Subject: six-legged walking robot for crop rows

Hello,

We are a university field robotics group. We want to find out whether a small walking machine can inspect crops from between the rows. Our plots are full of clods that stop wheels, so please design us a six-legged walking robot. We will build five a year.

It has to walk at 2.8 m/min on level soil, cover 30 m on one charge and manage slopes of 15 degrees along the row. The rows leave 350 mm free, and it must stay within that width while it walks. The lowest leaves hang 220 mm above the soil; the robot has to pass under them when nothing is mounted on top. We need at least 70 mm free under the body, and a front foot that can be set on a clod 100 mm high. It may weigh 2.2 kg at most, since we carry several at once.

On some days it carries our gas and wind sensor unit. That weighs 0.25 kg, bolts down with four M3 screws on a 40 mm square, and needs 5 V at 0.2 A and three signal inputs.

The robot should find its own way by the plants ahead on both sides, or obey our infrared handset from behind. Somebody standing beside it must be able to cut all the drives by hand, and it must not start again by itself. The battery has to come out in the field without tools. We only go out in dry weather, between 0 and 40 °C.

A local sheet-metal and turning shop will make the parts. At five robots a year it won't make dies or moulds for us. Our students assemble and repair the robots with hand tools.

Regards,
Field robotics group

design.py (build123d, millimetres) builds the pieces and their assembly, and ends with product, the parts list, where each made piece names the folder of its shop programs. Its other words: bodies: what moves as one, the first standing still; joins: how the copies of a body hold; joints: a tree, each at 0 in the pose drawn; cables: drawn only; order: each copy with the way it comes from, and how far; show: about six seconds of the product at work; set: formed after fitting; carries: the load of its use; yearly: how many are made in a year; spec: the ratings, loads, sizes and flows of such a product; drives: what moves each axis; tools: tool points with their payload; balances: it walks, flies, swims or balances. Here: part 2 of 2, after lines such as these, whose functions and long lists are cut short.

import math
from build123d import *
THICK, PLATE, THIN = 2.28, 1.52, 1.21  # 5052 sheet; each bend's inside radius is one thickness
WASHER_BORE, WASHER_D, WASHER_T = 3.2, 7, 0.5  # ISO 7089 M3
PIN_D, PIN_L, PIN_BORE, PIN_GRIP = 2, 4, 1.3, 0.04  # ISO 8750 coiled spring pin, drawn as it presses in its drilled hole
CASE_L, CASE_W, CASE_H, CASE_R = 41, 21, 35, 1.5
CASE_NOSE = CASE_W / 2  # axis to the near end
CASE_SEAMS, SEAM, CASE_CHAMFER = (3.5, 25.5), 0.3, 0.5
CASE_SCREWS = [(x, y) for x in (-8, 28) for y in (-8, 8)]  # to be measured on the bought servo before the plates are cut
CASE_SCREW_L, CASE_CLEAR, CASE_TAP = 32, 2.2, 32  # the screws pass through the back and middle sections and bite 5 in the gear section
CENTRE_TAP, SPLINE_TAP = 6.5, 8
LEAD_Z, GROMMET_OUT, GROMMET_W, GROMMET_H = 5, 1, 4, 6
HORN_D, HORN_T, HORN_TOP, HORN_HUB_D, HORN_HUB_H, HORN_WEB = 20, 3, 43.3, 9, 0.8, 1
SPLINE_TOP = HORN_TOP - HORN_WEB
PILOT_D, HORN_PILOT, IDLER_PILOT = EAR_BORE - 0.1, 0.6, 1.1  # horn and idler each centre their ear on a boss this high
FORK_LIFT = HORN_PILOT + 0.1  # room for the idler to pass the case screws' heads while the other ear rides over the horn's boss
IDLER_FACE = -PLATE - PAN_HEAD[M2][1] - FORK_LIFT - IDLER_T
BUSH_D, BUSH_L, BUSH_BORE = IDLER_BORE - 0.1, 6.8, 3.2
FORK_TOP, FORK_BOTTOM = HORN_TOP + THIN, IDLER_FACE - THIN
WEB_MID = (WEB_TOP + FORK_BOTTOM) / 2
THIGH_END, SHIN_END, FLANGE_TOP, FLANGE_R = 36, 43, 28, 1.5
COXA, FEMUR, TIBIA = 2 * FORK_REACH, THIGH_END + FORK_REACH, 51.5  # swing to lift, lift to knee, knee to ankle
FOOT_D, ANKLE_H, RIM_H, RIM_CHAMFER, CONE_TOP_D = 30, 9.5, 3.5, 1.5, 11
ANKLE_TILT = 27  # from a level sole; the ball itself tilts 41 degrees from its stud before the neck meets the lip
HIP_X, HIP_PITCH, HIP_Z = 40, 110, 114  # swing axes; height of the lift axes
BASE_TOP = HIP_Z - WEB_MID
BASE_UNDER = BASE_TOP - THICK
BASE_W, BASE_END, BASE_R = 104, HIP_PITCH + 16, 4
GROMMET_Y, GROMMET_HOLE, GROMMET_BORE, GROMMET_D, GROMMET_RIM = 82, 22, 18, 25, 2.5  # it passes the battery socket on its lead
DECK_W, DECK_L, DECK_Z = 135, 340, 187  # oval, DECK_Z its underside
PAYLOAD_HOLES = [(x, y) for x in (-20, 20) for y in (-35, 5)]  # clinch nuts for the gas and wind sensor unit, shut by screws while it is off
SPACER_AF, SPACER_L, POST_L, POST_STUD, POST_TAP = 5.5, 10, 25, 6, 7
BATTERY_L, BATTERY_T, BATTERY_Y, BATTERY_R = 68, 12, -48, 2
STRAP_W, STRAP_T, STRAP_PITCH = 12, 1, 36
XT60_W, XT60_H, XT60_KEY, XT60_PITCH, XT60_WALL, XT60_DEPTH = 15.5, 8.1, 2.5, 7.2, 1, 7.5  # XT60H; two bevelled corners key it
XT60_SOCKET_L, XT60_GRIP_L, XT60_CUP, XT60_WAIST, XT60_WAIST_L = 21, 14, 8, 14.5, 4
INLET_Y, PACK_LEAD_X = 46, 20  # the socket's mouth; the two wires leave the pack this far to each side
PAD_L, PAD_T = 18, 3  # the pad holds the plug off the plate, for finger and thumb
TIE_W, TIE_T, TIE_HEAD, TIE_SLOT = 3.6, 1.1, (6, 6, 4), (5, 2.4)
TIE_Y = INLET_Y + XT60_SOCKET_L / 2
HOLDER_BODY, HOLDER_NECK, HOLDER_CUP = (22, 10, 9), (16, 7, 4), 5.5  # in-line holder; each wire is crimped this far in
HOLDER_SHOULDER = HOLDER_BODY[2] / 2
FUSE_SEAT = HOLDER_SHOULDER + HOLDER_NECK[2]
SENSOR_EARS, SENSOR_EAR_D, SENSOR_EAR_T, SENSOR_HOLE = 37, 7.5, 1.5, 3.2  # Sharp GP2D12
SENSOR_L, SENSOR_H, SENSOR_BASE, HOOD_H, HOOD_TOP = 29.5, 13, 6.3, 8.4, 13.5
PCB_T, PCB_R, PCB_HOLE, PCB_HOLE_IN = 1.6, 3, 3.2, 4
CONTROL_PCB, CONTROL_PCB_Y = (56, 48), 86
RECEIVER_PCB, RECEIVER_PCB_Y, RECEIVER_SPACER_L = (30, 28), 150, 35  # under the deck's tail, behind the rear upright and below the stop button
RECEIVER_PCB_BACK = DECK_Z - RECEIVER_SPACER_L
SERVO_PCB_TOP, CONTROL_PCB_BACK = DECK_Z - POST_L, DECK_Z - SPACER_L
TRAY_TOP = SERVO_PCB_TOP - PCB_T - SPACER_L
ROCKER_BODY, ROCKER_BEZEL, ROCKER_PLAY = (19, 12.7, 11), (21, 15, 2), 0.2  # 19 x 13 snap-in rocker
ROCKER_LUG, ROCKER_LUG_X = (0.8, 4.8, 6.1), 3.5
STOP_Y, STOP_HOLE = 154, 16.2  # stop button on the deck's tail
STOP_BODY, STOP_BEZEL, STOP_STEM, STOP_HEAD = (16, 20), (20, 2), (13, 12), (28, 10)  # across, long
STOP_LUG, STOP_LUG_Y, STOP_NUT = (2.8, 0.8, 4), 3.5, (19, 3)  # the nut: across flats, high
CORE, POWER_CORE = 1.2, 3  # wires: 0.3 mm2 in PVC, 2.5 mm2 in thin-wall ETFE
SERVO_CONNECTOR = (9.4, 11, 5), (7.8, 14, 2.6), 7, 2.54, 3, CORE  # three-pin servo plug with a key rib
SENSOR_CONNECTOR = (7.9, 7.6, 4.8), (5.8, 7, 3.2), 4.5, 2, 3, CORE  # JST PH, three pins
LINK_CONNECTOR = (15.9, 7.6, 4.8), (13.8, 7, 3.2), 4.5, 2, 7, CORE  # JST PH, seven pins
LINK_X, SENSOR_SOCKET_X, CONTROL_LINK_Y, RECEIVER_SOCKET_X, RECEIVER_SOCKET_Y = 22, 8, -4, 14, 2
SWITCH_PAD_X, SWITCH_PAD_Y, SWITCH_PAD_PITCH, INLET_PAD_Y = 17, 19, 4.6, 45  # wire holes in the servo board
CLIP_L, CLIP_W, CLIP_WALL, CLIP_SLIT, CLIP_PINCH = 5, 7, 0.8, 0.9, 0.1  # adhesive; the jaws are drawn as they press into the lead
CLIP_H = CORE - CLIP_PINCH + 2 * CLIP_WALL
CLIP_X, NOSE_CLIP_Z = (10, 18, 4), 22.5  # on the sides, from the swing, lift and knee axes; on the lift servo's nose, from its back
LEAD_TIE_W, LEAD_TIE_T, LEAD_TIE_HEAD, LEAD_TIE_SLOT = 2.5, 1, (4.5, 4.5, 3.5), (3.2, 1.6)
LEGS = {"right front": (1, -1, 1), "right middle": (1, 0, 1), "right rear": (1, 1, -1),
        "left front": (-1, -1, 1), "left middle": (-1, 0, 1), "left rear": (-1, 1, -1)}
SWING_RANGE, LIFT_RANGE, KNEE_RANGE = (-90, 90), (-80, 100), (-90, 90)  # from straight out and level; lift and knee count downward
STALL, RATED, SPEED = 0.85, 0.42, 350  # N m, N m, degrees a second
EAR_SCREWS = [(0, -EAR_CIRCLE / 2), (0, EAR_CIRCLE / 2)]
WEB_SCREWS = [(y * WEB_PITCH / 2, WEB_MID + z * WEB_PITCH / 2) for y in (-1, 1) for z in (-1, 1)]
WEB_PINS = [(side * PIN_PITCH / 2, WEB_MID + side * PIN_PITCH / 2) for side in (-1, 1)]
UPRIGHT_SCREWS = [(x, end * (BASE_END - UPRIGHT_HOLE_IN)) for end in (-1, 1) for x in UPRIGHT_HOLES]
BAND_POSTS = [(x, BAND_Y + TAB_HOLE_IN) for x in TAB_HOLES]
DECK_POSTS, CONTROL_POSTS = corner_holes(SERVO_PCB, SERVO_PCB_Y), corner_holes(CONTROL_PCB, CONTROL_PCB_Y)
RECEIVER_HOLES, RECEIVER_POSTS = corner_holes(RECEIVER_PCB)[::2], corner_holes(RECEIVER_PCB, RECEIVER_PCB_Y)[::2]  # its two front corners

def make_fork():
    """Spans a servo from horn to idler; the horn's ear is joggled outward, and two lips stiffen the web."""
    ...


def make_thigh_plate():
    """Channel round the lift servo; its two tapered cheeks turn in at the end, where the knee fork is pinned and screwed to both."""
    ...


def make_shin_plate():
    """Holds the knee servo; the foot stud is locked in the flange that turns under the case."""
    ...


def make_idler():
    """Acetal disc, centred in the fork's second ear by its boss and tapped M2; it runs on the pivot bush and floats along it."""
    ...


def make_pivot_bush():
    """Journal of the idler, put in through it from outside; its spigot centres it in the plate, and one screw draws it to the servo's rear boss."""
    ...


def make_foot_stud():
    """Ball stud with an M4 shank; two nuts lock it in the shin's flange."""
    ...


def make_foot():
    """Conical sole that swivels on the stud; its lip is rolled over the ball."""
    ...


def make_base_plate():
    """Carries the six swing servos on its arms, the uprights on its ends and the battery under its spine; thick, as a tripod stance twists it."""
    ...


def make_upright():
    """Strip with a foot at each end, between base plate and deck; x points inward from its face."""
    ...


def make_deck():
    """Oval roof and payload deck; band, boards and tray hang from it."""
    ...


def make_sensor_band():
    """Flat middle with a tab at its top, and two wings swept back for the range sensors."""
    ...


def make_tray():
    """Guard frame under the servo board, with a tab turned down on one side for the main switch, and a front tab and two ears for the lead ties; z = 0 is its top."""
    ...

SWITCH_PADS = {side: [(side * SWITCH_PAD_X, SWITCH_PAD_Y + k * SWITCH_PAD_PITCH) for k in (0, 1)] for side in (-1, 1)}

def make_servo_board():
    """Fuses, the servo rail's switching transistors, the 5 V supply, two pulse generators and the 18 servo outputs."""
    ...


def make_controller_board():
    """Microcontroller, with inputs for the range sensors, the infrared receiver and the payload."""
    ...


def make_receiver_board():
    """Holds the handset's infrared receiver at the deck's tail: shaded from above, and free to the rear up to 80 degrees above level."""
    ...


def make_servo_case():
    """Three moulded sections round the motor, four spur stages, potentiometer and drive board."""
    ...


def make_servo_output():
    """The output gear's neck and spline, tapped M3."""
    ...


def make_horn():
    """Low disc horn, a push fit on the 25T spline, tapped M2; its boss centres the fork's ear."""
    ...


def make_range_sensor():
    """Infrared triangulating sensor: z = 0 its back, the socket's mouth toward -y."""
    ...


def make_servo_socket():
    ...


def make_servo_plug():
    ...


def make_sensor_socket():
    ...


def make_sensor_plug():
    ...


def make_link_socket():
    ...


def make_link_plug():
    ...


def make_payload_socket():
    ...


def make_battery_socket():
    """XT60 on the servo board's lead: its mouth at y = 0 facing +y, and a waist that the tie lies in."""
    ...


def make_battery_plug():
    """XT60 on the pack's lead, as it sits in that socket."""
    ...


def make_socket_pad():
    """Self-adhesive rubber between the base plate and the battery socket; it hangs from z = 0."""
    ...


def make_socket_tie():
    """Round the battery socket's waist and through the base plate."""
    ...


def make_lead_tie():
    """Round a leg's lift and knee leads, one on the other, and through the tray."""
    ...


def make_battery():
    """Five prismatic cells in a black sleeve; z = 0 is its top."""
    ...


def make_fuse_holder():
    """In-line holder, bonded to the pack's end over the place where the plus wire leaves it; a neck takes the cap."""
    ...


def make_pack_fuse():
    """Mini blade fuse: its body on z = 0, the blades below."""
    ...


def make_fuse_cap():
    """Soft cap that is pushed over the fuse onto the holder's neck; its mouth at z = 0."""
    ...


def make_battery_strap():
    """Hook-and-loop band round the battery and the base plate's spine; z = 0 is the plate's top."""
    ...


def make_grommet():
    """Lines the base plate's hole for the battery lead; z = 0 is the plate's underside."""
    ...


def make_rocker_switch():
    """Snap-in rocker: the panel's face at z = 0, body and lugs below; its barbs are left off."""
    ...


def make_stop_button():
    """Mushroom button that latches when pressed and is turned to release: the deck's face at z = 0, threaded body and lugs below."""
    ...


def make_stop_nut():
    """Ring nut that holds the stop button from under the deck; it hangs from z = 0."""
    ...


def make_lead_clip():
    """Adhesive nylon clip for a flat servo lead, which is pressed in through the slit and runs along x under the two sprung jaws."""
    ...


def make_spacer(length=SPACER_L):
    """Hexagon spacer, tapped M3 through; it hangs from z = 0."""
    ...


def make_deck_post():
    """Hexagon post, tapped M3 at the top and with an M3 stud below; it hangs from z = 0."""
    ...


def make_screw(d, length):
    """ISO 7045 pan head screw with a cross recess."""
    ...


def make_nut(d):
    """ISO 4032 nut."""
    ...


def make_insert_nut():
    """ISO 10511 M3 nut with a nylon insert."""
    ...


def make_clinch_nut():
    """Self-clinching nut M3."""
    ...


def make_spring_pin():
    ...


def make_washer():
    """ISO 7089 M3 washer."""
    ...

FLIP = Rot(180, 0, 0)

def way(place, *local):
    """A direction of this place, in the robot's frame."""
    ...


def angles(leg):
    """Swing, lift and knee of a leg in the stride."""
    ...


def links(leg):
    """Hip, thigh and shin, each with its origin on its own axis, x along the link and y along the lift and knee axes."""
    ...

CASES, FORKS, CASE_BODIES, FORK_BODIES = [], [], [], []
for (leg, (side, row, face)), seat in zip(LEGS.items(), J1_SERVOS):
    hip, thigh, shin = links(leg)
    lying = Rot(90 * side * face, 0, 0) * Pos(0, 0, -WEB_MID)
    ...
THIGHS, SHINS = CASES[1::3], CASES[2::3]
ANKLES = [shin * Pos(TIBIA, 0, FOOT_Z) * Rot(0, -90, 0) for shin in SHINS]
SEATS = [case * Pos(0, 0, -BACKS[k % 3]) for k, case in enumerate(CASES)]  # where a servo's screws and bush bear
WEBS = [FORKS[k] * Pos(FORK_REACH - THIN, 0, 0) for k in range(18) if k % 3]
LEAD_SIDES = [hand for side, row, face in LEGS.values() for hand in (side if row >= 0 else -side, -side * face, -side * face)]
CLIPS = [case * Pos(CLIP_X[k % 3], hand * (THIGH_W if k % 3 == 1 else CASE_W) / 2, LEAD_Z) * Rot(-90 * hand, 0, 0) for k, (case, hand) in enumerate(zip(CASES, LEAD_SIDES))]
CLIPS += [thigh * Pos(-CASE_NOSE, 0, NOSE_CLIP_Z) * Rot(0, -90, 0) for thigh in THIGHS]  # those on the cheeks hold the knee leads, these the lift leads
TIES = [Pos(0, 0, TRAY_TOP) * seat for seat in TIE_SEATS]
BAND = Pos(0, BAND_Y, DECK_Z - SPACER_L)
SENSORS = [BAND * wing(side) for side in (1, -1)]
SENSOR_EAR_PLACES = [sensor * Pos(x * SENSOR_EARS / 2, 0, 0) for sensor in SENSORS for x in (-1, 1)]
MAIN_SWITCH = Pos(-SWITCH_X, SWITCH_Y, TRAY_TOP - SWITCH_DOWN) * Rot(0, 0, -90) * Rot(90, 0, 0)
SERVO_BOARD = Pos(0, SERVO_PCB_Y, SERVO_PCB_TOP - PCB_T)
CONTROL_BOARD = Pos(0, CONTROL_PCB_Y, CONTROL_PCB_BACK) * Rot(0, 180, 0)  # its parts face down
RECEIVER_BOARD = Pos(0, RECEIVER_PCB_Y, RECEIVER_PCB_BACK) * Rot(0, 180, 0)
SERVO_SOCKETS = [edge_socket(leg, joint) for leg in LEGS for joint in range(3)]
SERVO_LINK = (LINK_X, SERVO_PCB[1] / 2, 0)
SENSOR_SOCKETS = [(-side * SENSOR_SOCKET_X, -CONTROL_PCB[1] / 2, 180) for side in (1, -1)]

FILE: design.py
CONTROL_LINK, PAYLOAD_SOCKET = (-CONTROL_PCB[0] / 2, CONTROL_LINK_Y, 90), (CONTROL_PCB[0] / 2, CONTROL_LINK_Y, -90)
REMOTE_SOCKET, RECEIVER_SOCKET = (RECEIVER_SOCKET_X, CONTROL_PCB[1] / 2, 0), (RECEIVER_PCB[0] / 2, RECEIVER_SOCKET_Y, -90)  # the two ends of the receiver's lead


def on_board(board, x, y, turn):
    return board * Pos(x, y, PCB_T) * Rot(0, 0, turn)


SERVO_PORTS = [on_board(SERVO_BOARD, *spot) for spot in SERVO_SOCKETS]
SENSOR_PORTS = [*[sensor * Pos(0, -SENSOR_H / 2 - SENSOR_CONNECTOR[0][1], SENSOR_EAR_T) * Rot(0, 0, 180) for sensor in SENSORS],
                *[on_board(CONTROL_BOARD, *spot) for spot in (*SENSOR_SOCKETS, REMOTE_SOCKET)], on_board(RECEIVER_BOARD, *RECEIVER_SOCKET)]
LINK_PORTS = [on_board(SERVO_BOARD, *SERVO_LINK), on_board(CONTROL_BOARD, *CONTROL_LINK)]
BATTERY_PORT = Pos(0, INLET_Y, BASE_UNDER - PAD_T) * FLIP
PACK_END = Pos(0, BATTERY_Y + BATTERY_L / 2, BASE_UNDER - BATTERY_T / 2)
FUSE_HOLDER = PACK_END * Pos(PACK_LEAD_X, HOLDER_BODY[0] / 2) * Rot(0, -90, 0) * Rot(0, 0, 90)  # it lies flat, with the fuse toward the middle
DECK_TOP = DECK_Z + PLATE
STOP_BUTTON = Pos(0, STOP_Y, DECK_TOP)

if __name__ == "__main__":
    fork, thigh_plate, shin_plate, idler, bush = make_fork(), make_thigh_plate(), make_shin_plate(), make_idler(), make_pivot_bush()
    stud, foot, upright, clip, strap = make_foot_stud(), make_foot(), make_upright(), make_lead_clip(), make_battery_strap()
    case, output, horn, sensor, rocker = make_servo_case(), make_servo_output(), make_horn(), make_range_sensor(), make_rocker_switch()
    m2x4, m2x5, case_screw = make_screw(2, 4), make_screw(2, 5), make_screw(2, CASE_SCREW_L)
    m3x6, m3x8, m3x10, m3x14 = make_screw(3, 6), make_screw(3, 8), make_screw(3, 10), make_screw(3, 14)
    m2_nut, m3_nut, m4_nut, washer, spacer, post = make_nut(2), make_insert_nut(), make_nut(4), make_washer(), make_spacer(), make_deck_post()
    servo_socket, servo_plug, sensor_socket, sensor_plug = make_servo_socket(), make_servo_plug(), make_sensor_socket(), make_sensor_plug()
    link_socket, link_plug, clinch_nut, pin, lead_tie = make_link_socket(), make_link_plug(), make_clinch_nut(), make_spring_pin(), make_lead_tie()
    long_spacer = make_spacer(RECEIVER_SPACER_L)
    assembly = Compound(children=[
        Pos(0, 0, BASE_UNDER) * make_base_plate(),  # Base plate-1
        *[Pos(0, end * BASE_END, BASE_TOP) * Rot(0, 0, -90 * end) * upright for end in (-1, 1)],  # Upright
        Pos(0, 0, DECK_Z) * make_deck(),  # Deck-1
        BAND * make_sensor_band(),  # Sensor band-1
        Pos(0, 0, TRAY_TOP) * make_tray(),  # Tray-1
        SERVO_BOARD * make_servo_board(),  # Servo board-1
        CONTROL_BOARD * make_controller_board(),  # Controller board-1
        RECEIVER_BOARD * make_receiver_board(),  # Receiver board-1
        *[at * fork for at in FORKS],  # Fork
        *[at * thigh_plate for at in THIGHS],  # Thigh plate
        *[at * shin_plate for at in SHINS],  # Shin plate
        *[at * Pos(0, 0, IDLER_FACE) * idler for at in FORKS],  # Idler
        *[at * bush for at in SEATS],  # Pivot bush
        *[at * stud for at in ANKLES],  # Foot stud
        *[Pos(at.position) * foot for at in ANKLES],  # Foot
        *[at * case for at in CASES],  # Servo case
        *[at * output for at in FORKS],  # Servo output
        *[at * horn for at in FORKS],  # Horn
        *[at * Pos(x, y, 0) * FLIP * case_screw for at in SEATS for x, y in CASE_SCREWS],  # Case screw
        *[at * Pos(0, 0, -BUSH_L) * FLIP * m3x14 for at in SEATS],  # Pivot screw
        *[at * Pos(0, 0, HORN_TOP + HORN_PILOT) * m3x8 for at in FORKS],  # Spline screw
        *[at * Pos(x, y, FORK_TOP) * m2x4 for at in FORKS for x, y in EAR_SCREWS],  # Horn screw, thread lock
        *[at * Pos(x, y, FORK_BOTTOM) * FLIP * m2x4 for at in FORKS for x, y in EAR_SCREWS],  # Idler screw
        *[at * Pos(0, y, z) * Rot(0, -90, 0) * m2x5 for at in WEBS for y, z in WEB_SCREWS],  # Web screw, thread lock
        *[at * Pos(2 * THIN, y, z) * Rot(0, 90, 0) * m2_nut for at in WEBS for y, z in WEB_SCREWS],  # Web nut
        *[at * Pos(2 * THIN, y, z) * Rot(0, -90, 0) * pin for at in WEBS for y, z in WEB_PINS],  # Web spring pin
        *[at * Pos(0, 0, TIBIA - SHIN_END) * FLIP * m4_nut for at in ANKLES],  # Foot nut
        *[at * Pos(0, 0, TIBIA - SHIN_END + PLATE) * m4_nut for at in ANKLES],  # Foot lock nut, thread lock
        *[at * clip for at in CLIPS],  # Lead clip
        *[at * Pos(0, 0, 2 * CORE) * lead_tie for at in TIES],  # Lead tie
        *[Pos(x, y, BASE_UNDER) * FLIP * m3x6 for x, y in UPRIGHT_SCREWS],  # Base screw, thread lock
        *[Pos(x, y, DECK_TOP) * m3x6 for x, y in UPRIGHT_SCREWS + BAND_POSTS + CONTROL_POSTS + DECK_POSTS + RECEIVER_POSTS],  # Deck screw, thread lock
        *[Pos(x, y, DECK_TOP) * m3x6 for x, y in PAYLOAD_HOLES],  # Payload screw
        *[Pos(x, y, DECK_Z) * FLIP * clinch_nut for x, y in PAYLOAD_HOLES],  # Payload nut
        *[Pos(x, y, BASE_TOP + PLATE) * clinch_nut for x, y in UPRIGHT_SCREWS],  # Upright nut
        *[Pos(x, y, DECK_Z - PLATE) * FLIP * clinch_nut for x, y in UPRIGHT_SCREWS],  # Upright nut
        *[Pos(x, y, DECK_Z) * spacer for x, y in BAND_POSTS + CONTROL_POSTS],  # Spacer
        *[Pos(x, y, TRAY_TOP + SPACER_L) * spacer for x, y in DECK_POSTS],  # Spacer
        *[Pos(x, y, DECK_Z) * long_spacer for x, y in RECEIVER_POSTS],  # Long spacer
        *[Pos(x, y, DECK_Z) * post for x, y in DECK_POSTS],  # Deck post
        *[Pos(x, y, DECK_Z - SPACER_L - PLATE) * FLIP * m3x6 for x, y in BAND_POSTS],  # Spacer screw, thread lock
        *[Pos(x, y, CONTROL_PCB_BACK - PCB_T) * FLIP * m3x6 for x, y in CONTROL_POSTS],  # Spacer screw, thread lock
        *[Pos(x, y, TRAY_TOP - THIN) * FLIP * m3x6 for x, y in DECK_POSTS],  # Spacer screw, thread lock
        *[Pos(x, y, RECEIVER_PCB_BACK - PCB_T) * FLIP * m3x6 for x, y in RECEIVER_POSTS],  # Spacer screw, thread lock
        *[at * sensor for at in SENSORS],  # Range sensor
        *[at * Pos(0, 0, SENSOR_EAR_T) * washer for at in SENSOR_EAR_PLACES],  # Sensor washer
        *[at * Pos(0, 0, SENSOR_EAR_T + WASHER_T) * m3x10 for at in SENSOR_EAR_PLACES],  # Sensor screw
        *[at * Pos(0, 0, -PLATE) * FLIP * m3_nut for at in SENSOR_EAR_PLACES],  # Sensor nut
        MAIN_SWITCH * rocker,  # Main switch-1
        STOP_BUTTON * make_stop_button(),  # Stop button-1
        Pos(0, STOP_Y, DECK_Z) * make_stop_nut(),  # Stop button nut-1
        Pos(0, BATTERY_Y, BASE_UNDER) * make_battery(),  # Battery-1
        FUSE_HOLDER * make_fuse_holder(),  # Fuse holder-1
        FUSE_HOLDER * Pos(0, 0, FUSE_SEAT) * make_pack_fuse(),  # Pack fuse-1
        FUSE_HOLDER * Pos(0, 0, HOLDER_SHOULDER) * make_fuse_cap(),  # Fuse cap-1
        *[Pos(0, BATTERY_Y + end * STRAP_PITCH / 2, BASE_TOP) * strap for end in (-1, 1)],  # Battery strap
        Pos(0, GROMMET_Y, BASE_UNDER) * make_grommet(),  # Grommet-1
        *[at * servo_socket for at in SERVO_PORTS],  # Servo socket
        *[at * servo_plug for at in SERVO_PORTS],  # Servo plug
        *[at * sensor_socket for at in SENSOR_PORTS],  # Sensor socket
        *[at * sensor_plug for at in SENSOR_PORTS],  # Sensor plug
        *[at * link_socket for at in LINK_PORTS],  # Link socket
        *[at * link_plug for at in LINK_PORTS],  # Link plug
        on_board(CONTROL_BOARD, *PAYLOAD_SOCKET) * make_payload_socket(),  # Payload socket-1
        Pos(0, TIE_Y, BASE_UNDER) * make_socket_pad(),  # Socket pad-1
        Pos(0, TIE_Y, BASE_TOP) * make_socket_tie(),  # Socket tie-1
        BATTERY_PORT * make_battery_socket(),  # Battery socket-1
        BATTERY_PORT * make_battery_plug(),  # Battery plug-1
    ])


# ================================================================ bodies, joints and order of assembly
def copies(piece, k, each=1):
    """The names of this piece's copies in set k, counted from 0."""
    return [f"{piece}-{k * each + n + 1}" for n in range(each)]


def span(piece, first, last):
    return [f"{piece}-{n}" for n in range(first, last + 1)]


bodies = {"body": [], **{f"{leg} {link}": [] for leg in LEGS for link in ("hip", "thigh", "shin", "foot")}}
joints, drives = [], []
for k in range(18):
    bodies[CASE_BODIES[k]] += [*copies("Servo case", k), *copies("Pivot bush", k), *copies("Pivot screw", k), *copies("Case screw", k, 4), *copies("Lead clip", k)]
    bodies[FORK_BODIES[k]] += [*copies("Fork", k), *copies("Servo output", k), *copies("Horn", k), *copies("Spline screw", k), *copies("Idler", k),
                               *copies("Horn screw, thread lock", k, 2), *copies("Idler screw", k, 2)]
for n, (leg, (side, row, face)) in enumerate(LEGS.items()):
    bodies[f"{leg} hip"] += [*copies("Web screw, thread lock", 2 * n, 4), *copies("Web nut", 2 * n, 4), *copies("Web spring pin", 2 * n, 2)]
    bodies[f"{leg} thigh"] += [*copies("Thigh plate", n), *copies("Lead clip", 18 + n), *copies("Web screw, thread lock", 2 * n + 1, 4), *copies("Web nut", 2 * n + 1, 4), *copies("Web spring pin", 2 * n + 1, 2)]
    bodies[f"{leg} shin"] += [*copies("Shin plate", n), *copies("Foot stud", n), *copies("Foot nut", n), *copies("Foot lock nut, thread lock", n)]
    bodies[f"{leg} foot"] += copies("Foot", n)
    chain = ["body", f"{leg} hip", f"{leg} thigh", f"{leg} shin"]
    for j, (name, link, axis, travel, angle) in enumerate(zip(("swing", "lift", "knee"), links(leg), ((0, 0, -side), (0, 1, 0), (0, 1, 0)),
                                                              (SWING_RANGE, LIFT_RANGE, KNEE_RANGE), angles(leg))):
        joints.append({"name": f"{leg} {name}", "type": "hinge", "on": chain[j], "moves": chain[j + 1], "at": link.position,
                       "axis": way(link, *axis), "range": [round(end - angle, 1) for end in travel]})
        drives.append({"joint": f"{leg} {name}", "by": [*copies("Servo case", 3 * n + j), *copies("Servo output", 3 * n + j)],
                       "rated": RATED, "peak": STALL, "speed": SPEED, "brake": False})
    joints.append({"name": f"{leg} ankle", "type": "ball", "on": f"{leg} shin", "moves": f"{leg} foot", "at": ANKLES[n].position,
                   "axis": [0, 0, 1], "range": [-ANKLE_TILT, ANKLE_TILT], "holds_by": "load",
                   "lifted": True})


def put(names, place, local, travel):
    """A step that brings these copies in from one direction of a place."""
    return {"put": names, "from": way(place, *local), "travel": travel}


def mount_servo(k):
    """The servo onto its plate, then its horn and lead clip."""
    at = CASES[k]
    return [put([*copies("Servo case", k), *copies("Servo output", k)], at, (0, 0, 1), 50), put(copies("Case screw", k, 4), at, (0, 0, -1), 36),
            put(copies("Horn", k), at, (0, 0, 1), 10), put(copies("Lead clip", k), CLIPS[k], (0, 0, 1), 10)]


def fit_idler(k):
    """The idler into its ear, while the fork is still empty."""
    return [put(copies("Idler", k), FORKS[k], (0, 0, 1), 6), put(copies("Idler screw", k, 2), FORKS[k], (0, 0, -1), 12)]


def join_link(group, k, hand):
    """Fork k slides over its servo, horn upward, drops onto the horn's boss and is screwed to it; hand is 1 if the group holds the fork, -1 if the servo."""
    at = FORKS[k]
    return [{"put": [group], "path": [way(at, 0, 0, hand * FORK_LIFT), way(at, hand * 50, 0, 0)]},
            put([*copies("Horn screw, thread lock", k, 2), *copies("Spline screw", k)], at, (0, 0, 1), 12)]


def fit_pivot(k):
    """With the work turned over, the bush drops through the idler into the plate and is screwed down."""
    return [put(copies("Pivot bush", k), FORKS[k], (0, 0, -1), 12), put(copies("Pivot screw", k), FORKS[k], (0, 0, -1), 18)]


def bolt_web(k, web):
    """Two pins into the web or tabs behind fork k, then the fork over them, and its screws."""
    at = FORKS[k]
    return [put(copies("Web spring pin", web, 2), at, (-1, 0, 0), 8), put(copies("Fork", k), at, (-1, 0, 0), 20),
            put(copies("Web screw, thread lock", web, 4), at, (-1, 0, 0), 40), put(copies("Web nut", web, 4), at, (1, 0, 0), 8)]


def build_leg(n, leg):
    """Shin, thigh and hip, each built aside and slid into the next one's fork."""
    j1, j2, j3, ankle = 3 * n, 3 * n + 1, 3 * n + 2, ANKLES[n]
    shin = [{"put": copies("Foot stud", n)}, put(copies("Foot", n), Pos(), (0, 0, -1), 15), put(copies("Foot nut", n), ankle, (0, 0, 1), 15),
            put(copies("Shin plate", n), ankle, (0, 0, 1), 15), put(copies("Foot lock nut, thread lock", n), ankle, (0, 0, 1), 10),
            *mount_servo(j3)]
    thigh = [{"put": copies("Thigh plate", n)}, *bolt_web(j3, 2 * n + 1), *fit_idler(j3), *mount_servo(j2), put(copies("Lead clip", 18 + n), CLIPS[18 + n], (0, 0, 1), 10),
             *join_link(f"@{leg} shin", j3, -1), *fit_pivot(j3)]
    hip = [{"put": copies("Fork", j1)}, *bolt_web(j2, 2 * n), *fit_idler(j1), *fit_idler(j2), *join_link(f"@{leg} thigh", j2, -1), *fit_pivot(j2)]
    return [{"group": f"{leg} shin", "steps": shin}, {"group": f"{leg} thigh", "steps": thigh}, {"group": f"{leg} leg", "steps": hip}]


ABOVE, BELOW = (Pos(), (0, 0, 1)), (Pos(), (0, 0, -1))
order = [step for n, leg in enumerate(LEGS) for step in build_leg(n, leg)]
order += [
    {"group": "servo board", "steps": [{"put": ["Servo board-1"]}, put([*span("Servo socket", 1, 18), "Link socket-1"], *ABOVE, 10)]},
    {"group": "controller", "steps": [{"put": ["Controller board-1"]}, put([*span("Sensor socket", 3, 5), "Link socket-2", "Payload socket-1"], *BELOW, 10)]},
    {"group": "receiver", "steps": [{"put": ["Receiver board-1"]}, put(["Sensor socket-6"], *BELOW, 10)]},
    {"group": "sensor head", "steps": [{"put": ["Sensor band-1"]}, *[step for k, at in enumerate(SENSORS) for step in (
        put([*copies("Range sensor", k)], at, (0, 0, 1), 20), put(copies("Sensor socket", k), at, (0, 0, 1), 20), put(copies("Sensor washer", k, 2), at, (0, 0, 1), 20),
        put(copies("Sensor screw", k, 2), at, (0, 0, 1), 25), put(copies("Sensor nut", k, 2), at, (0, 0, -1), 8))],
        put(span("Spacer", 1, 2), *ABOVE, 10), put(span("Spacer screw, thread lock", 1, 2), *BELOW, 25)]},
    {"group": "tray", "steps": [{"put": ["Tray-1"]}, put(["Main switch-1"], MAIN_SWITCH, (0, 0, 1), 25),
                                put(span("Spacer", 7, 10), *ABOVE, 10), put(span("Spacer screw, thread lock", 7, 10), *BELOW, 25),
                                put(["@servo board"], *ABOVE, 20), put(span("Deck post", 1, 4), *ABOVE, 20)]},
    {"group": "deck", "steps": [{"put": ["Deck-1"]}, put(span("Payload nut", 1, 4), *BELOW, 8), put(span("Payload screw", 1, 4), *ABOVE, 10),
                                put(span("Long spacer", 1, 2), *BELOW, 10), put(span("Deck screw, thread lock", 15, 16), *ABOVE, 10),
                                put(["Stop button-1"], *ABOVE, 30), put(["Stop button nut-1"], *BELOW, 30),
                                put(["@receiver"], *BELOW, 20), put(span("Spacer screw, thread lock", 11, 12), *BELOW, 15),
                                put(span("Spacer", 3, 6), *BELOW, 10), put(span("Deck screw, thread lock", 7, 10), *ABOVE, 10),
                                put(["@controller"], *BELOW, 20), put(span("Spacer screw, thread lock", 3, 6), *BELOW, 15),
                                put(["@sensor head"], *BELOW, 20), put(span("Deck screw, thread lock", 5, 6), *ABOVE, 10),
                                put(["@tray"], *BELOW, 40), put(span("Deck screw, thread lock", 11, 14), *ABOVE, 10),
                                *[put(copies("Sensor plug", k), at, (0, 1, 0), 8) for k, at in enumerate(SENSOR_PORTS)],
                                *[put(copies("Link plug", k), at, (0, 1, 0), 8) for k, at in enumerate(LINK_PORTS)]]},
    *[{"group": f"upright {k + 1}", "steps": [{"put": copies("Upright", k)}, put(copies("Upright nut", k, 2), *ABOVE, 8), put(copies("Upright nut", k + 2, 2), *BELOW, 8)]} for k in (0, 1)],
    {"group": "pack", "steps": [{"put": ["Battery-1"]}, put(["Fuse holder-1"], FUSE_HOLDER, (1, 0, 0), 10),
                                put(["Pack fuse-1"], FUSE_HOLDER, (0, 0, 1), 10), put(["Fuse cap-1"], FUSE_HOLDER, (0, 0, 1), 15)]},
    {"put": ["Base plate-1"]}, put(["Grommet-1"], *ABOVE, 10), put(["Socket pad-1"], *BELOW, 10),
    put(["@upright 1"], *ABOVE, 20), put(["@upright 2"], *ABOVE, 20), put(span("Base screw, thread lock", 1, 4), *BELOW, 10),
    *[step for n in range(6) for step in mount_servo(3 * n)],
    *[step for n, leg in enumerate(LEGS) for step in join_link(f"@{leg} leg", 3 * n, 1)],
    *[step for n in range(6) for step in fit_pivot(3 * n)],
    put(["@deck"], *ABOVE, 70), put(span("Deck screw, thread lock", 1, 4), *ABOVE, 10),
    *[{"put": copies("Servo plug", k), "path": [way(at, 0, 16, 0), [math.copysign(DECK_W / 2, at.position.X), 0, 0]]} for k, at in enumerate(SERVO_PORTS)],
    {"put": span("Lead tie", 1, 6), "in_place": "tied"},
    put(["Battery socket-1"], *BELOW, 20), {"put": ["Socket tie-1"], "in_place": "tied"},
    put(["@pack"], *BELOW, 30), {"put": span("Battery strap", 1, 2), "in_place": "wound"},
    {"put": ["Battery plug-1"], "path": [way(BATTERY_PORT, 0, 10, 0), [0, 0, -20]]},
]

joins = [
    *[[f"Servo socket-{n}", "Servo board-1", "solder"] for n in range(1, 19)],
    ["Link socket-1", "Servo board-1", "solder"], ["Link socket-2", "Controller board-1", "solder"], ["Payload socket-1", "Controller board-1", "solder"],
    ["Sensor socket-1", "Range sensor-1", "solder"], ["Sensor socket-2", "Range sensor-2", "solder"],
    *[[name, "Controller board-1", "solder"] for name in span("Sensor socket", 3, 5)], ["Sensor socket-6", "Receiver board-1", "solder"],
    *[[f"{kind} plug-{n}", f"{kind} socket-{n}", "press"] for kind, count in (("Servo", 18), ("Sensor", 6), ("Link", 2), ("Battery", 1)) for n in range(1, count + 1)],
    *[[f"Lead clip-{k + 1}", f"Thigh plate-{k // 3 + 1}" if k % 3 == 1 else f"Servo case-{k + 1}", "glue"] for k in range(18)],
    *[[f"Lead clip-{19 + n}", f"Servo case-{3 * n + 2}", "glue"] for n in range(6)], *[[tie, "Tray-1", "tie"] for tie in span("Lead tie", 1, 6)],
    ["Fuse holder-1", "Battery-1", "glue"], ["Fuse cap-1", "Fuse holder-1", "press"], ["Pack fuse-1", "Fuse holder-1", "press"],  # sprung contacts hold the fuse
    *[[name, sheet, "press"] for n in range(6) for web, sheets in enumerate(((f"Fork-{3 * n + 1}", f"Fork-{3 * n + 2}"), (f"Thigh plate-{n + 1}", f"Fork-{3 * n + 3}")), 2 * n)
      for name in copies("Web spring pin", web, 2) for sheet in sheets],
    ["Socket pad-1", "Base plate-1", "glue"], ["Socket tie-1", "Battery socket-1", "tie"], ["Socket tie-1", "Base plate-1", "tie"],
    *[[strap, held, "tie"] for strap in span("Battery strap", 1, 2) for held in ("Battery-1", "Base plate-1")],  # closed by hook and loop
    *[[nut, f"Upright-{k % 2 + 1}", "press"] for k in range(4) for nut in copies("Upright nut", k, 2)],  # clinched: the sheet flows into the nut's groove
    *[[nut, "Deck-1", "press"] for nut in span("Payload nut", 1, 4)],
    ["Main switch-1", "Tray-1", "snap"], ["Stop button nut-1", "Stop button-1", "glue"], ["Stop button nut-1", "Deck-1", "glue"],  # epoxy on the nut's thread and face
]

# ================================================================ wiring
# Battery rail, 6 V: NiMH pack (0.14 ohm), a 10 A blade fuse on the pack itself, 2.5 mm2 wire, a 30 A XT60 under the base plate, and a 15 A fuse on the
#   servo board as a back-up. Walking takes about 4 A. All 18 servos stalled pull the pack down to 4 V and 13.5 A, which the blade fuse bears for
#   seconds but not for good; a short in lead, plug or board draws 37 to 41 A and opens it within half a second.
#   The pack is unplugged and unstrapped from below, with its fuse, for charging; the controller watches its voltage.
# Servo rail, 6 V, laid out for 21.6 A: from the battery rail through two power MOSFETs on the servo board. They conduct, and the pulses run, only while
#   the controller's ARM line reaches them through the stop button (4 mA). Pressing it cuts all 18 drives and their pulses. The controller reads
#   that on RUN, through 47 kilohm against the gates' 1 kilohm to ground, so that it can't hold them on; it drops ARM, and waits for a new start from
#   the handset, after which it takes up one leg at a time.
# Each servo (motor, potentiometer and driver in one case, 1.2 A stalled): its own three-core lead of 0.3 mm2 to a 3 A socket of the servo board,
#   behind its own resettable fuse (holds 1.5 A, trips at 3 A); the pulses come from one PCA9685 for each side. The servos have no brakes.
#   Each 400 mm lead is cut to length and crimped into its plug; swing, lift and knee: front legs 135, 230, 350 mm; middle 155, 190, 325; rear 210, 250, 355.
#   Each is clipped at its servo, and the lift and knee leads are tied to the tray ahead of their plugs: no grommet or plug takes a joint's motion.
# Logic rail, 5 V, 0.45 A: from the battery's inlet through its own 1.5 A fuse and the main switch (1 A at most) to a step-up stage and a regulator on
#   the servo board, which hold 5 V down to 3 V at the pack. With the main switch off, ARM is dead and so is the servo rail.
#   The seven-core link takes 5 V, ground, I2C, ARM, RUN and the pack's divided voltage to the controller board.
# Each range sensor (5 V, 33 mA) and the infrared receiver (5 V, 1 mA): a three-core lead to an input of the controller board.
#   These leads and the link run pole 1 to pole 1.
# Payload: a five-pin socket on the controller board, with 5 V behind a 0.35 A resettable fuse and three inputs; its lead comes round the deck's edge.
SERVO_CORES, SENSOR_CORES = ("black", "red", "white"), ("red", "black", "yellow")
LINK_CORES, POWER_CORES = ("green", "white", "white", "yellow", "yellow", "black", "red"), ("black", "red")
WRAP_R = 16.7  # a lead rounds its servo's end at this radius, inside the fork's lips
NOSE_BEND = 5  # the lift lead turns along its servo's nose, and off it, at this radius
KNEE_LOOP = {**dict.fromkeys(LEGS, 11.5), "right front": 16, "right rear": 13}  # radius of the slack loop at the knee


def station(body, place, point, heading=None, step=None):
    """A point that a lead passes, given in some place's frame; where the lead is held, step goes from core to core."""
    return body, (place * Pos(*point)).position, heading and way(place, *heading).normalized(), step and way(place, *step)


def into_plug(port, connector):
    """In at the back of a plug, and on to the socket's pins; a core has the same pole in every socket."""
    (_, _, high), (_, long, _), depth, pitch, *_ = connector
    return [station("body", port, (0, y, high / 2), (0, -1, 0), (pitch, 0, 0)) for y in (long - depth, -depth)]


def out_of_plug(port, connector):
    return [(body, point, -heading, step) for body, point, heading, step in into_plug(port, connector)[::-1]]


def flat_lead(route, colours, d=CORE):
    """Cores side by side along a route; the lead twists evenly between the points where it is held."""
    on, points, headings, across = map(list, zip(*route))
    ways = [heading or ((points[k + 1] - points[k]).normalized() + (points[k] - points[k - 1]).normalized()).normalized() for k, heading in enumerate(headings)]
    held = [k for k, step in enumerate(across) if step]
    for first, last in zip(held, held[1:]):
        steps = [across[first].normalized() * d]
        for before, now in zip(ways[first:last], ways[first + 1:]):
            steps.append(steps[-1] - (before + now) * (steps[-1].dot(now) / (1 + before.dot(now))))
        twist = math.degrees(math.atan2(steps[-1].cross(across[last]).dot(ways[last]), steps[-1].dot(across[last])))
        for k in range(1, last - first):
            across[first + k] = steps[k].rotate(Axis((0, 0, 0), ways[first + k]), twist * k / (last - first))
    return [{"d": d, "finish": f"{colour} plastic",
             "through": [[body, point + step * (n - (len(colours) - 1) / 2) if step else point, heading] for body, point, step, heading in zip(on, points, across, ways)]}
            for n, colour in enumerate(colours)]


def from_servo(k, *turns):
    """Out of a servo's grommet, and round the end of its case through these angles."""
    case, body, hand = CASES[k], CASE_BODIES[k], LEAD_SIDES[k]
    return [station(body, case, (-CASE_NOSE - GROMMET_OUT, 0, LEAD_Z), (-1, 0, 0), (0, 0, CORE)),
            *[station(body, case * Rot(0, 0, -hand * turn), (-WRAP_R, 0, LEAD_Z), (0, hand, 0)) for turn in turns]]


def through_clip(k, clip, along):
    """Through a clip that moves with servo k."""
    return [station(CASE_BODIES[k], clip, (end * along * CLIP_L / 2, 0, CLIP_H / 2), (along, 0, 0), (0, -LEAD_SIDES[k] * CORE, 0)) for end in (-1, 1)]


def through_tie(n, layer):
    """Through a leg's tie toward the plugs, on the tray (0) or on the other lead (1)."""
    return [station("body", TIES[n], (0, y, (layer + 0.5) * CORE), (0, -1, 0), (CORE, 0, 0)) for y in (LEAD_TIE_W, -LEAD_TIE_W)]


def servo_routes(n, leg):
    """The ways of a leg's swing, lift and knee leads to the servo board."""
    side, row, face = LEGS[leg]
    hip, thigh, shin = links(leg)
    j1, j2, j3, loop = 3 * n, 3 * n + 1, 3 * n + 2, KNEE_LOOP[leg]
    back, inboard = side * face * (WEB_MID - LEAD_Z), -(CASE_W + CLIP_H) / 2

    def free(x, y, z):  # on the body: outward, aft of this hip, above the base plate
        return station("body", Pos(0, row * HIP_PITCH, BASE_TOP), (side * x, y, z))

    def at_hip(x, y, z, heading=None):  # on the hip: from the lift axis, y toward the back plates
        return station(f"{leg} hip", hip, (COXA + x, y * side * face, z), heading)

    def rising(k):  # straight up, behind a plug
        return station("body", SERVO_PORTS[k], (0, 15, -6), (0, 0, 1))

    swing = [*from_servo(j1, 22, 60), *through_clip(j1, CLIPS[j1], 1),
             *[station("body", CASES[j1], (x, LEAD_SIDES[j1] * y, z), (0, 0, 1)) for x, y, z in ((22, 13, 14), (22, 15, 28))]]
    lift = [*from_servo(j2), station(f"{leg} thigh", CASES[j2], (-CASE_NOSE - GROMMET_OUT - NOSE_BEND, 0, LEAD_Z + NOSE_BEND), (0, 0, 1)), *through_clip(j2, CLIPS[18 + n], 1),
            station(f"{leg} thigh", CLIPS[18 + n], (CLIP_L / 2 + NOSE_BEND, 0, CLIP_H / 2 + NOSE_BEND), (0, 0, 1))]
    knee = [*from_servo(j3, 22, 55), *through_clip(j3, CLIPS[j3], 1),
            station(f"{leg} shin", shin, (CLIP_X[2] + CLIP_L / 2 + loop, back, inboard - loop), (0, 0, -1)),
            station(f"{leg} thigh", thigh, (THIGH_END + 4, back, inboard - 14 - 1.5 * loop), (-1, 0, 0)),
            *through_clip(j2, CLIPS[j2], -1), at_hip(-15.4, 9, 0, (-0.1, 0, 1)), at_hip(-15.4, 9, 12, (0, 0, 1))]
    if row < 0:  # behind the front hips, and up the tray's front tab
        swing += [free(22, 24, 38), rising(j1)]
        if side > 0:  # this lead arches over the swing fork and runs back between the two front servos
            lift += [at_hip(-16, -7, 26), free(41, 6, 50), free(18, -7, 43), free(5, -5, 33), free(9, 24, 21)]
        else:
            lift += [at_hip(-12, -13, 21), at_hip(-14, 21, 18), free(50, 39, 30), free(27, 25, 28), free(13, 27, 26)]
        lift += [*through_tie(n, 1), free(6, 31, 58)]
        knee += [at_hip(-19, 17, 26), free(56, 41, 40), free(37, 56, 31), free(17, 50, 25), *through_tie(n, 0), free(14, 32, 59)]
    elif row == 0:  # over the hip and forward along the tray's ear; the right lift lead stands in a high arch
        swing += [free(26, -25, 39), free(44, -26, 43), rising(j1)]
        lift += [at_hip(3, -15, 33), free(82, 11, 56), free(67, 34, 62), free(53, 33, 54)] if side > 0 else [at_hip(-11, -10, 26), free(72, 34, 41), free(55, 36, 56)]
        lift += [*through_tie(n, 1), free(55, 0, 59)]
        knee += [at_hip(-18, 18, 27), free(61, 40, 47), free(52, 51, 51), free(41, 45, 54), *through_tie(n, 0), free(55, -8, 59)]
    else:  # over the swing axis to the tray's rear edge, then forward above the switch
        swing += [free(22, -23, 46), free(32, -47, 55), free(46, -70, 67), free(56, -90, 68)]
        lift += [at_hip(-18, -23, 24), free(40, 19, 53), free(15, -2, 62), *through_tie(n, 1), free(47, -57, 62), free(57, -82, 61)]
        knee += [at_hip(-24, -1, 29), free(43, 12, 51), free(29, 9, 54), free(23, -6, 52), *through_tie(n, 0), free(40, -59, 57), free(53, -74, 60)]
    return [route + into_plug(SERVO_PORTS[k], SERVO_CONNECTOR) for k, route in enumerate((swing, lift, knee), j1)]


cables = [core for n, leg in enumerate(LEGS) for route in servo_routes(n, leg) for core in flat_lead(route, SERVO_CORES)]
for side, near, far in zip((1, -1), SENSOR_PORTS[:2], SENSOR_PORTS[2:4]):  # under the band, then back beneath the deck
    route = [*out_of_plug(near, SENSOR_CONNECTOR), station("body", near, (0, 8, -3.5), (0, 0, -1)), station("body", near, (0, 2, -14), None, (CORE, 0, 0)),
             *[station("body", Pos(0, 0, DECK_Z), (side * x, y, -down)) for x, y, down in ((17, -105, 16), (10, -70, 6), (SENSOR_SOCKET_X, 25, 7))],
             *into_plug(far, SENSOR_CONNECTOR)]
    cables += flat_lead(route, SENSOR_CORES)
near, far = SENSOR_PORTS[4:]  # past the rear upright to the receiver
route = [*out_of_plug(near, SENSOR_CONNECTOR), *[station("body", far, (along, out, SENSOR_CONNECTOR[0][2] / 2 - up)) for along, out, up in ((26, 4, 24), (16, 12, 14), (6, 12, 3))],
         *into_plug(far, SENSOR_CONNECTOR)]
cables += flat_lead(route, SENSOR_CORES)
near, far = LINK_PORTS

route = [*out_of_plug(near, LINK_CONNECTOR), station("body", near, (8, 14, 3)), station("body", far, (-20, 16, 8)), station("body", far, (-10, 17, 4), (1, 0, -0.2)), *into_plug(far, LINK_CONNECTOR)]
cables += flat_lead(route, LINK_CORES)
AFT, POLES = (0, 1, 0), (XT60_PITCH, 0, 0)
cables += flat_lead([station("body", PACK_END, (PACK_LEAD_X, y, 0), AFT) for y in (0, HOLDER_CUP)], ("red",), POWER_CORE)  # plus goes straight into the fuse holder
for side, colour, start in zip((-1, 1), POWER_CORES, (0, HOLDER_BODY[0] - HOLDER_CUP)):  # from the pack and the fuse into the plug, with slack to pull it
    route = [*[station("body", PACK_END, (side * PACK_LEAD_X, y, 0), AFT) for y in (start, HOLDER_BODY[0])],
             *[station("body", BATTERY_PORT, (side * XT60_PITCH / 2, XT60_GRIP_L - cup, XT60_H / 2), (0, -1, 0)) for cup in (0, XT60_CUP)]]
    cables += flat_lead(route, (colour,), POWER_CORE)
route = [*[station("body", BATTERY_PORT, (0, cup - XT60_SOCKET_L, XT60_H / 2), (0, -1, 0), POLES) for cup in (XT60_CUP, 0)],  # up through the grommet and the tray
         station("body", Pos(0, GROMMET_Y, BASE_TOP), (0, -1, 3), (0, 0.1, 1)), station("body", SERVO_BOARD, (0, INLET_PAD_Y + 26, -30)),
         *[station("body", SERVO_BOARD, (0, INLET_PAD_Y, z), (0, 0, 1), POLES) for z in (-6, 0)]]
cables += flat_lead(route, POWER_CORES, POWER_CORE)
for lug, (x, y) in zip((1, -1), SWITCH_PADS[-1]):  # from each lug of the main switch up through the tray's window into the servo board
    tip = station("body", MAIN_SWITCH, (lug * ROCKER_LUG_X, 0, -ROCKER_BODY[2] - ROCKER_LUG[2]), (0, 0, -1))
    route = [tip, station("body", Pos(tip[1]), (9, -9, -lug * CORE), (0, -1, 0)), station("body", SERVO_BOARD, (x, y + 10, -17)), station("body", SERVO_BOARD, (x, y, 0), (0, 0, 1))]
    cables += flat_lead(route, ("red",))
for lug, (x, y) in zip((1, -1), SWITCH_PADS[1]):  # from the stop button forward between deck and controller board, and down into the servo board
    apart = 1.5 * lug
    route = [station("body", STOP_BUTTON, (0, lug * STOP_LUG_Y, -STOP_BODY[1] - STOP_LUG[2]), (0, 0, -1)), station("body", STOP_BUTTON, (9, lug * STOP_LUG_Y, -30.5), (1, 0, 0)),
             station("body", STOP_BUTTON, (20 + apart, -11, -20)), *[station("body", Pos(0, 0, DECK_Z), (16 + apart, aft, -5), (0, -1, 0)) for aft in (112, 60)],
             station("body", SERVO_BOARD, (x + apart, y + 12, 15)), station("body", SERVO_BOARD, (x, y, PCB_T), (0, 0, -1))]
    cables += flat_lead(route, ("red",))

STEP_SWING, STEP_HEIGHT, STANCE_OUT = 16, 22, 28
TRIPOD = ("right front", "left middle", "right rear")


def reach(leg, swing, raised, out=STANCE_OUT):
    """Joint values that put a leg's ankle this far outboard of its lift axis, with the sole this high."""
    down = HIP_Z - ANKLE_H - raised
    far = math.hypot(out, down)
    knee = math.degrees(math.acos((far ** 2 - FEMUR ** 2 - TIBIA ** 2) / (2 * FEMUR * TIBIA)))
    lift = math.degrees(math.atan2(down, out) - math.asin(TIBIA * math.sin(math.radians(knee)) / far))
    return {f"{leg} {name}": round(to - drawn, 1) for name, to, drawn in zip(("swing", "lift", "knee"), (swing, lift, knee), angles(leg))}


def tripod_step(lead, swing, raised):
    """One tripod (lead = 1, or -1 for the other) swings forward through the air while the other pushes back."""
    move = {}
    for leg in LEGS:
        move |= reach(leg, swing, raised) if (leg in TRIPOD) == (lead > 0) else reach(leg, -swing, 0)
    return {"move": move, "seconds": 0.4}


show = [tripod_step(lead, swing, raised) for lead in (1, -1, 1, -1, 1) for swing, raised in ((0, STEP_HEIGHT), (STEP_SWING, 0))]
show += [tripod_step(1, 0, 0), {"move": reach("right front", 40, 125, 85), "seconds": 1},
         {"move": {drive["joint"]: 0 for drive in drives}, "seconds": 1}]


def tapped(d, pitch, start, end, male=False):
    return {"male": male, "d": d, "pitch": pitch, "from": start, "to": end}


SERVO = "Kondo KRS-784ICS robot servo 6 V 0.85 N m, with potentiometer and 400 mm lead"  # its type number
ANODISED = {"material": "aluminium 5052-H32", "finish": "aluminium"}
product = {
    "name": "Hexapod field walking robot",
    "yearly": 5,
    "pieces": {
        "Base plate": {"folder": "base_plate", **ANODISED},
        "Upright": {"folder": "upright", **ANODISED},
        "Deck": {"folder": "deck", **ANODISED},
        "Sensor band": {"folder": "sensor_band", **ANODISED},
        "Tray": {"folder": "tray", **ANODISED},
        "Fork": {"folder": "fork", **ANODISED},
        "Thigh plate": {"folder": "thigh_plate", **ANODISED},
        "Shin plate": {"folder": "shin_plate", **ANODISED},
        "Idler": {"folder": "idler", "material": "acetal (POM)", "finish": "light grey plastic"},
        "Pivot bush": {"folder": "pivot_bush", "material": "stainless steel 303", "finish": "stainless steel"},
        "Foot stud": {"folder": "foot_stud", "material": "stainless steel 303", "finish": "stainless steel"},
        "Foot": {"folder": "foot", "material": "aluminium 6061-T4", "finish": "aluminium", "set": True},
        "Servo board": {"folder": "servo_board", "material": "FR4", "finish": "dark green plastic"},
        "Controller board": {"folder": "controller_board", "material": "FR4", "finish": "dark green plastic"},
        "Receiver board": {"folder": "receiver_board", "material": "FR4", "finish": "dark green plastic"},
        "Servo case": {"bought": SERVO, "finish": "black plastic", "material": "PA6-GF30", "grams": 43,
                       "threads": [tapped(3, 0.5, [0, 0, 0], [0, 0, CENTRE_TAP]), *[tapped(2, 0.4, [x, y, CASE_SEAMS[1]], [x, y, CASE_TAP]) for x, y in CASE_SCREWS]]},
        "Servo output": {"bought": SERVO, "finish": "black plastic", "material": "PA6-GF30", "grams": 2,
                         "threads": [tapped(3, 0.5, [0, 0, SPLINE_TOP], [0, 0, SPLINE_TOP - SPLINE_TAP])]},
        "Horn": {"bought": "low disc horn 25T, 20 mm, with centring boss, anodised", "finish": "aluminium", "material": "aluminium 6061-T6", "grams": 2.4,
                 "threads": [tapped(2, 0.4, [x, y, HORN_TOP], [x, y, HORN_TOP - HORN_T]) for x, y in EAR_SCREWS]},
        "Case screw": {"bought": f"servo case screw M2 x {CASE_SCREW_L}, cross-recess pan head, zinc-plated with black passivation", "finish": "black zinc steel", "material": "cold-heading steel C10C", "grams": 0.8,
                       "threads": [tapped(2, 0.4, [0, 0, 0], [0, 0, -CASE_SCREW_L], male=True)]},
        "Pivot screw": {"bought": "ISO7045 M3x14"},
        "Spline screw": {"bought": "ISO7045 M3x8"},
        "Horn screw, thread lock": {"bought": "ISO7045 M2x4"},
        "Idler screw": {"bought": "ISO7045 M2x4"},
        "Web screw, thread lock": {"bought": "ISO7045 M2x5"},
        "Web nut": {"bought": "ISO4032 M2"},
        "Web spring pin": {"bought": f"coiled spring pin ISO 8750 {PIN_D} x {PIN_L}, stainless", "finish": "stainless steel", "material": "stainless spring steel 301", "grams": 0.06},
        "Foot nut": {"bought": "ISO4032 M4", "finish": "brass"},
        "Foot lock nut, thread lock": {"bought": "ISO4032 M4"},
        "Base screw, thread lock": {"bought": "ISO7045 M3x6"},
        "Deck screw, thread lock": {"bought": "ISO7045 M3x6"},
        "Spacer screw, thread lock": {"bought": "ISO7045 M3x6"},
        "Upright nut": {"bought": "CLINCH M3"},
        "Payload nut": {"bought": "CLINCH M3"},
        "Payload screw": {"bought": "ISO7045 M3x6"},
        "Sensor screw": {"bought": "ISO7045 M3x10"},
        "Sensor washer": {"bought": "ISO7089 M3"},
        "Sensor nut": {"bought": "ISO10511 M3"},
        "Spacer": {"bought": f"hexagon spacer M3 x {SPACER_L}, black anodised", "finish": "black paint", "material": "aluminium 6061-T6", "grams": 0.5,
                   "threads": [tapped(3, 0.5, [0, 0, 0], [0, 0, -SPACER_L])]},
        "Long spacer": {"bought": f"hexagon spacer M3 x {RECEIVER_SPACER_L}, black anodised", "finish": "black paint", "material": "aluminium 6061-T6", "grams": 1.8,
                        "threads": [tapped(3, 0.5, [0, 0, 0], [0, 0, -RECEIVER_SPACER_L])]},
        "Deck post": {"bought": f"hexagon spacer M3 x {POST_L}, male and female, black anodised", "finish": "black paint", "material": "aluminium 6061-T6", "grams": 1.7,
                      "threads": [tapped(3, 0.5, [0, 0, 0], [0, 0, -POST_TAP]), tapped(3, 0.5, [0, 0, -POST_L], [0, 0, -POST_L - POST_STUD], male=True)]},
        "Range sensor": {"bought": "Sharp GP2D12 infrared range sensor 10 to 80 cm, 5 V 33 mA", "finish": "black plastic", "material": "ABS", "grams": 3.6},
        "Main switch": {"bought": "SWITCH rocker", "finish": "black plastic"},
        "Stop button": {"bought": "latching stop button for a 16 mm hole, 28 mm mushroom head, turn to release, one opening contact", "finish": "red plastic", "material": "PA6", "grams": 14},
        "Stop button nut": {"bought": "ring nut, sold with the stop button", "finish": "black plastic", "material": "PA6", "grams": 0.4},
        "Battery": {"bought": "NiMH battery pack 6 V 1.4 Ah, five prismatic cells", "finish": "black plastic", "grams": 135},
        "Fuse holder": {"bought": "in-line holder for a mini blade fuse, 30 A, with 2.5 mm2 tails", "finish": "black plastic", "material": "PVC", "grams": 5},
        "Fuse cap": {"bought": "splash cap, sold with the in-line holder", "finish": "black plastic", "material": "TPE", "grams": 1},
        "Pack fuse": {"bought": "mini blade fuse 10 A 32 V, ISO 8820-3", "finish": "red plastic", "material": "PA6", "grams": 0.6},
        "Battery strap": {"bought": "hook-and-loop strap 12 x 200", "finish": "black fabric", "material": "fabric", "grams": 1},
        "Grommet": {"bought": f"cable grommet {GROMMET_BORE} mm for a {GROMMET_HOLE} mm hole, EPDM", "finish": "black rubber", "material": "rubber EPDM", "grams": 1.7},
        "Lead clip": {"bought": "adhesive flat cable clip 5 mm", "finish": "black plastic", "material": "PA6", "grams": 0.1},
        "Lead tie": {"bought": f"cable tie {LEAD_TIE_W} x 100, black", "finish": "black plastic", "material": "PA6", "grams": 0.1},
        "Servo socket": {"bought": "keyed side-entry header, 3 pins at 2.54 mm, 3 A", "finish": "black plastic", "material": "PBT-GF30", "grams": 0.4},
        "Servo plug": {"bought": "keyed servo plug, 3 pins at 2.54 mm, 3 A", "finish": "black plastic", "material": "PA6", "grams": 0.4},
        "Sensor socket": {"bought": "JST S3B-PH socket, 2 A", "finish": "white plastic", "material": "PA6", "grams": 0.2},
        "Sensor plug": {"bought": "JST PHR-3 plug, 2 A", "finish": "white plastic", "material": "PA6", "grams": 0.2},
        "Link socket": {"bought": "JST S7B-PH socket, 2 A", "finish": "white plastic", "material": "PA6", "grams": 0.4},
        "Link plug": {"bought": "JST PHR-7 plug, 2 A", "finish": "white plastic", "material": "PA6", "grams": 0.4},
        "Payload socket": {"bought": "JST S5B-PH socket, 2 A", "finish": "white plastic", "material": "PA6", "grams": 0.3},
        "Battery socket": {"bought": "XT60H socket, 30 A", "finish": "yellow plastic", "material": "PA6", "grams": 3.5},
        "Battery plug": {"bought": "XT60H plug, 30 A", "finish": "yellow plastic", "material": "PA6", "grams": 3.5},
        "Socket pad": {"bought": f"self-adhesive EPDM pad, {PAD_T} mm thick", "finish": "black rubber", "material": "rubber EPDM", "grams": 0.8},
        "Socket tie": {"bought": f"cable tie {TIE_W} x 100, black", "finish": "black plastic", "material": "PA6", "grams": 0.4},
    },
    "bodies": bodies,
    "joints": joints,
    "drives": drives,
    "joins": joins,
    "order": order,
    "cables": cables,
    "show": show,
    "balances": True,
    "tools": [{"on": "Deck-1", "at": [0, -15, DECK_TOP], "payload_kg": 0.25}],
    "carries": [{"on": ["Deck-1"], "newtons": 2.5}],
    # A charge lasts for 30 m at 2.8 m a minute.
    "spec": {"grams": 1700, "volts": 6, "watts": 24, "run_hours": 0.2, "use": "outdoor", "celsius": [0, 40]},
}
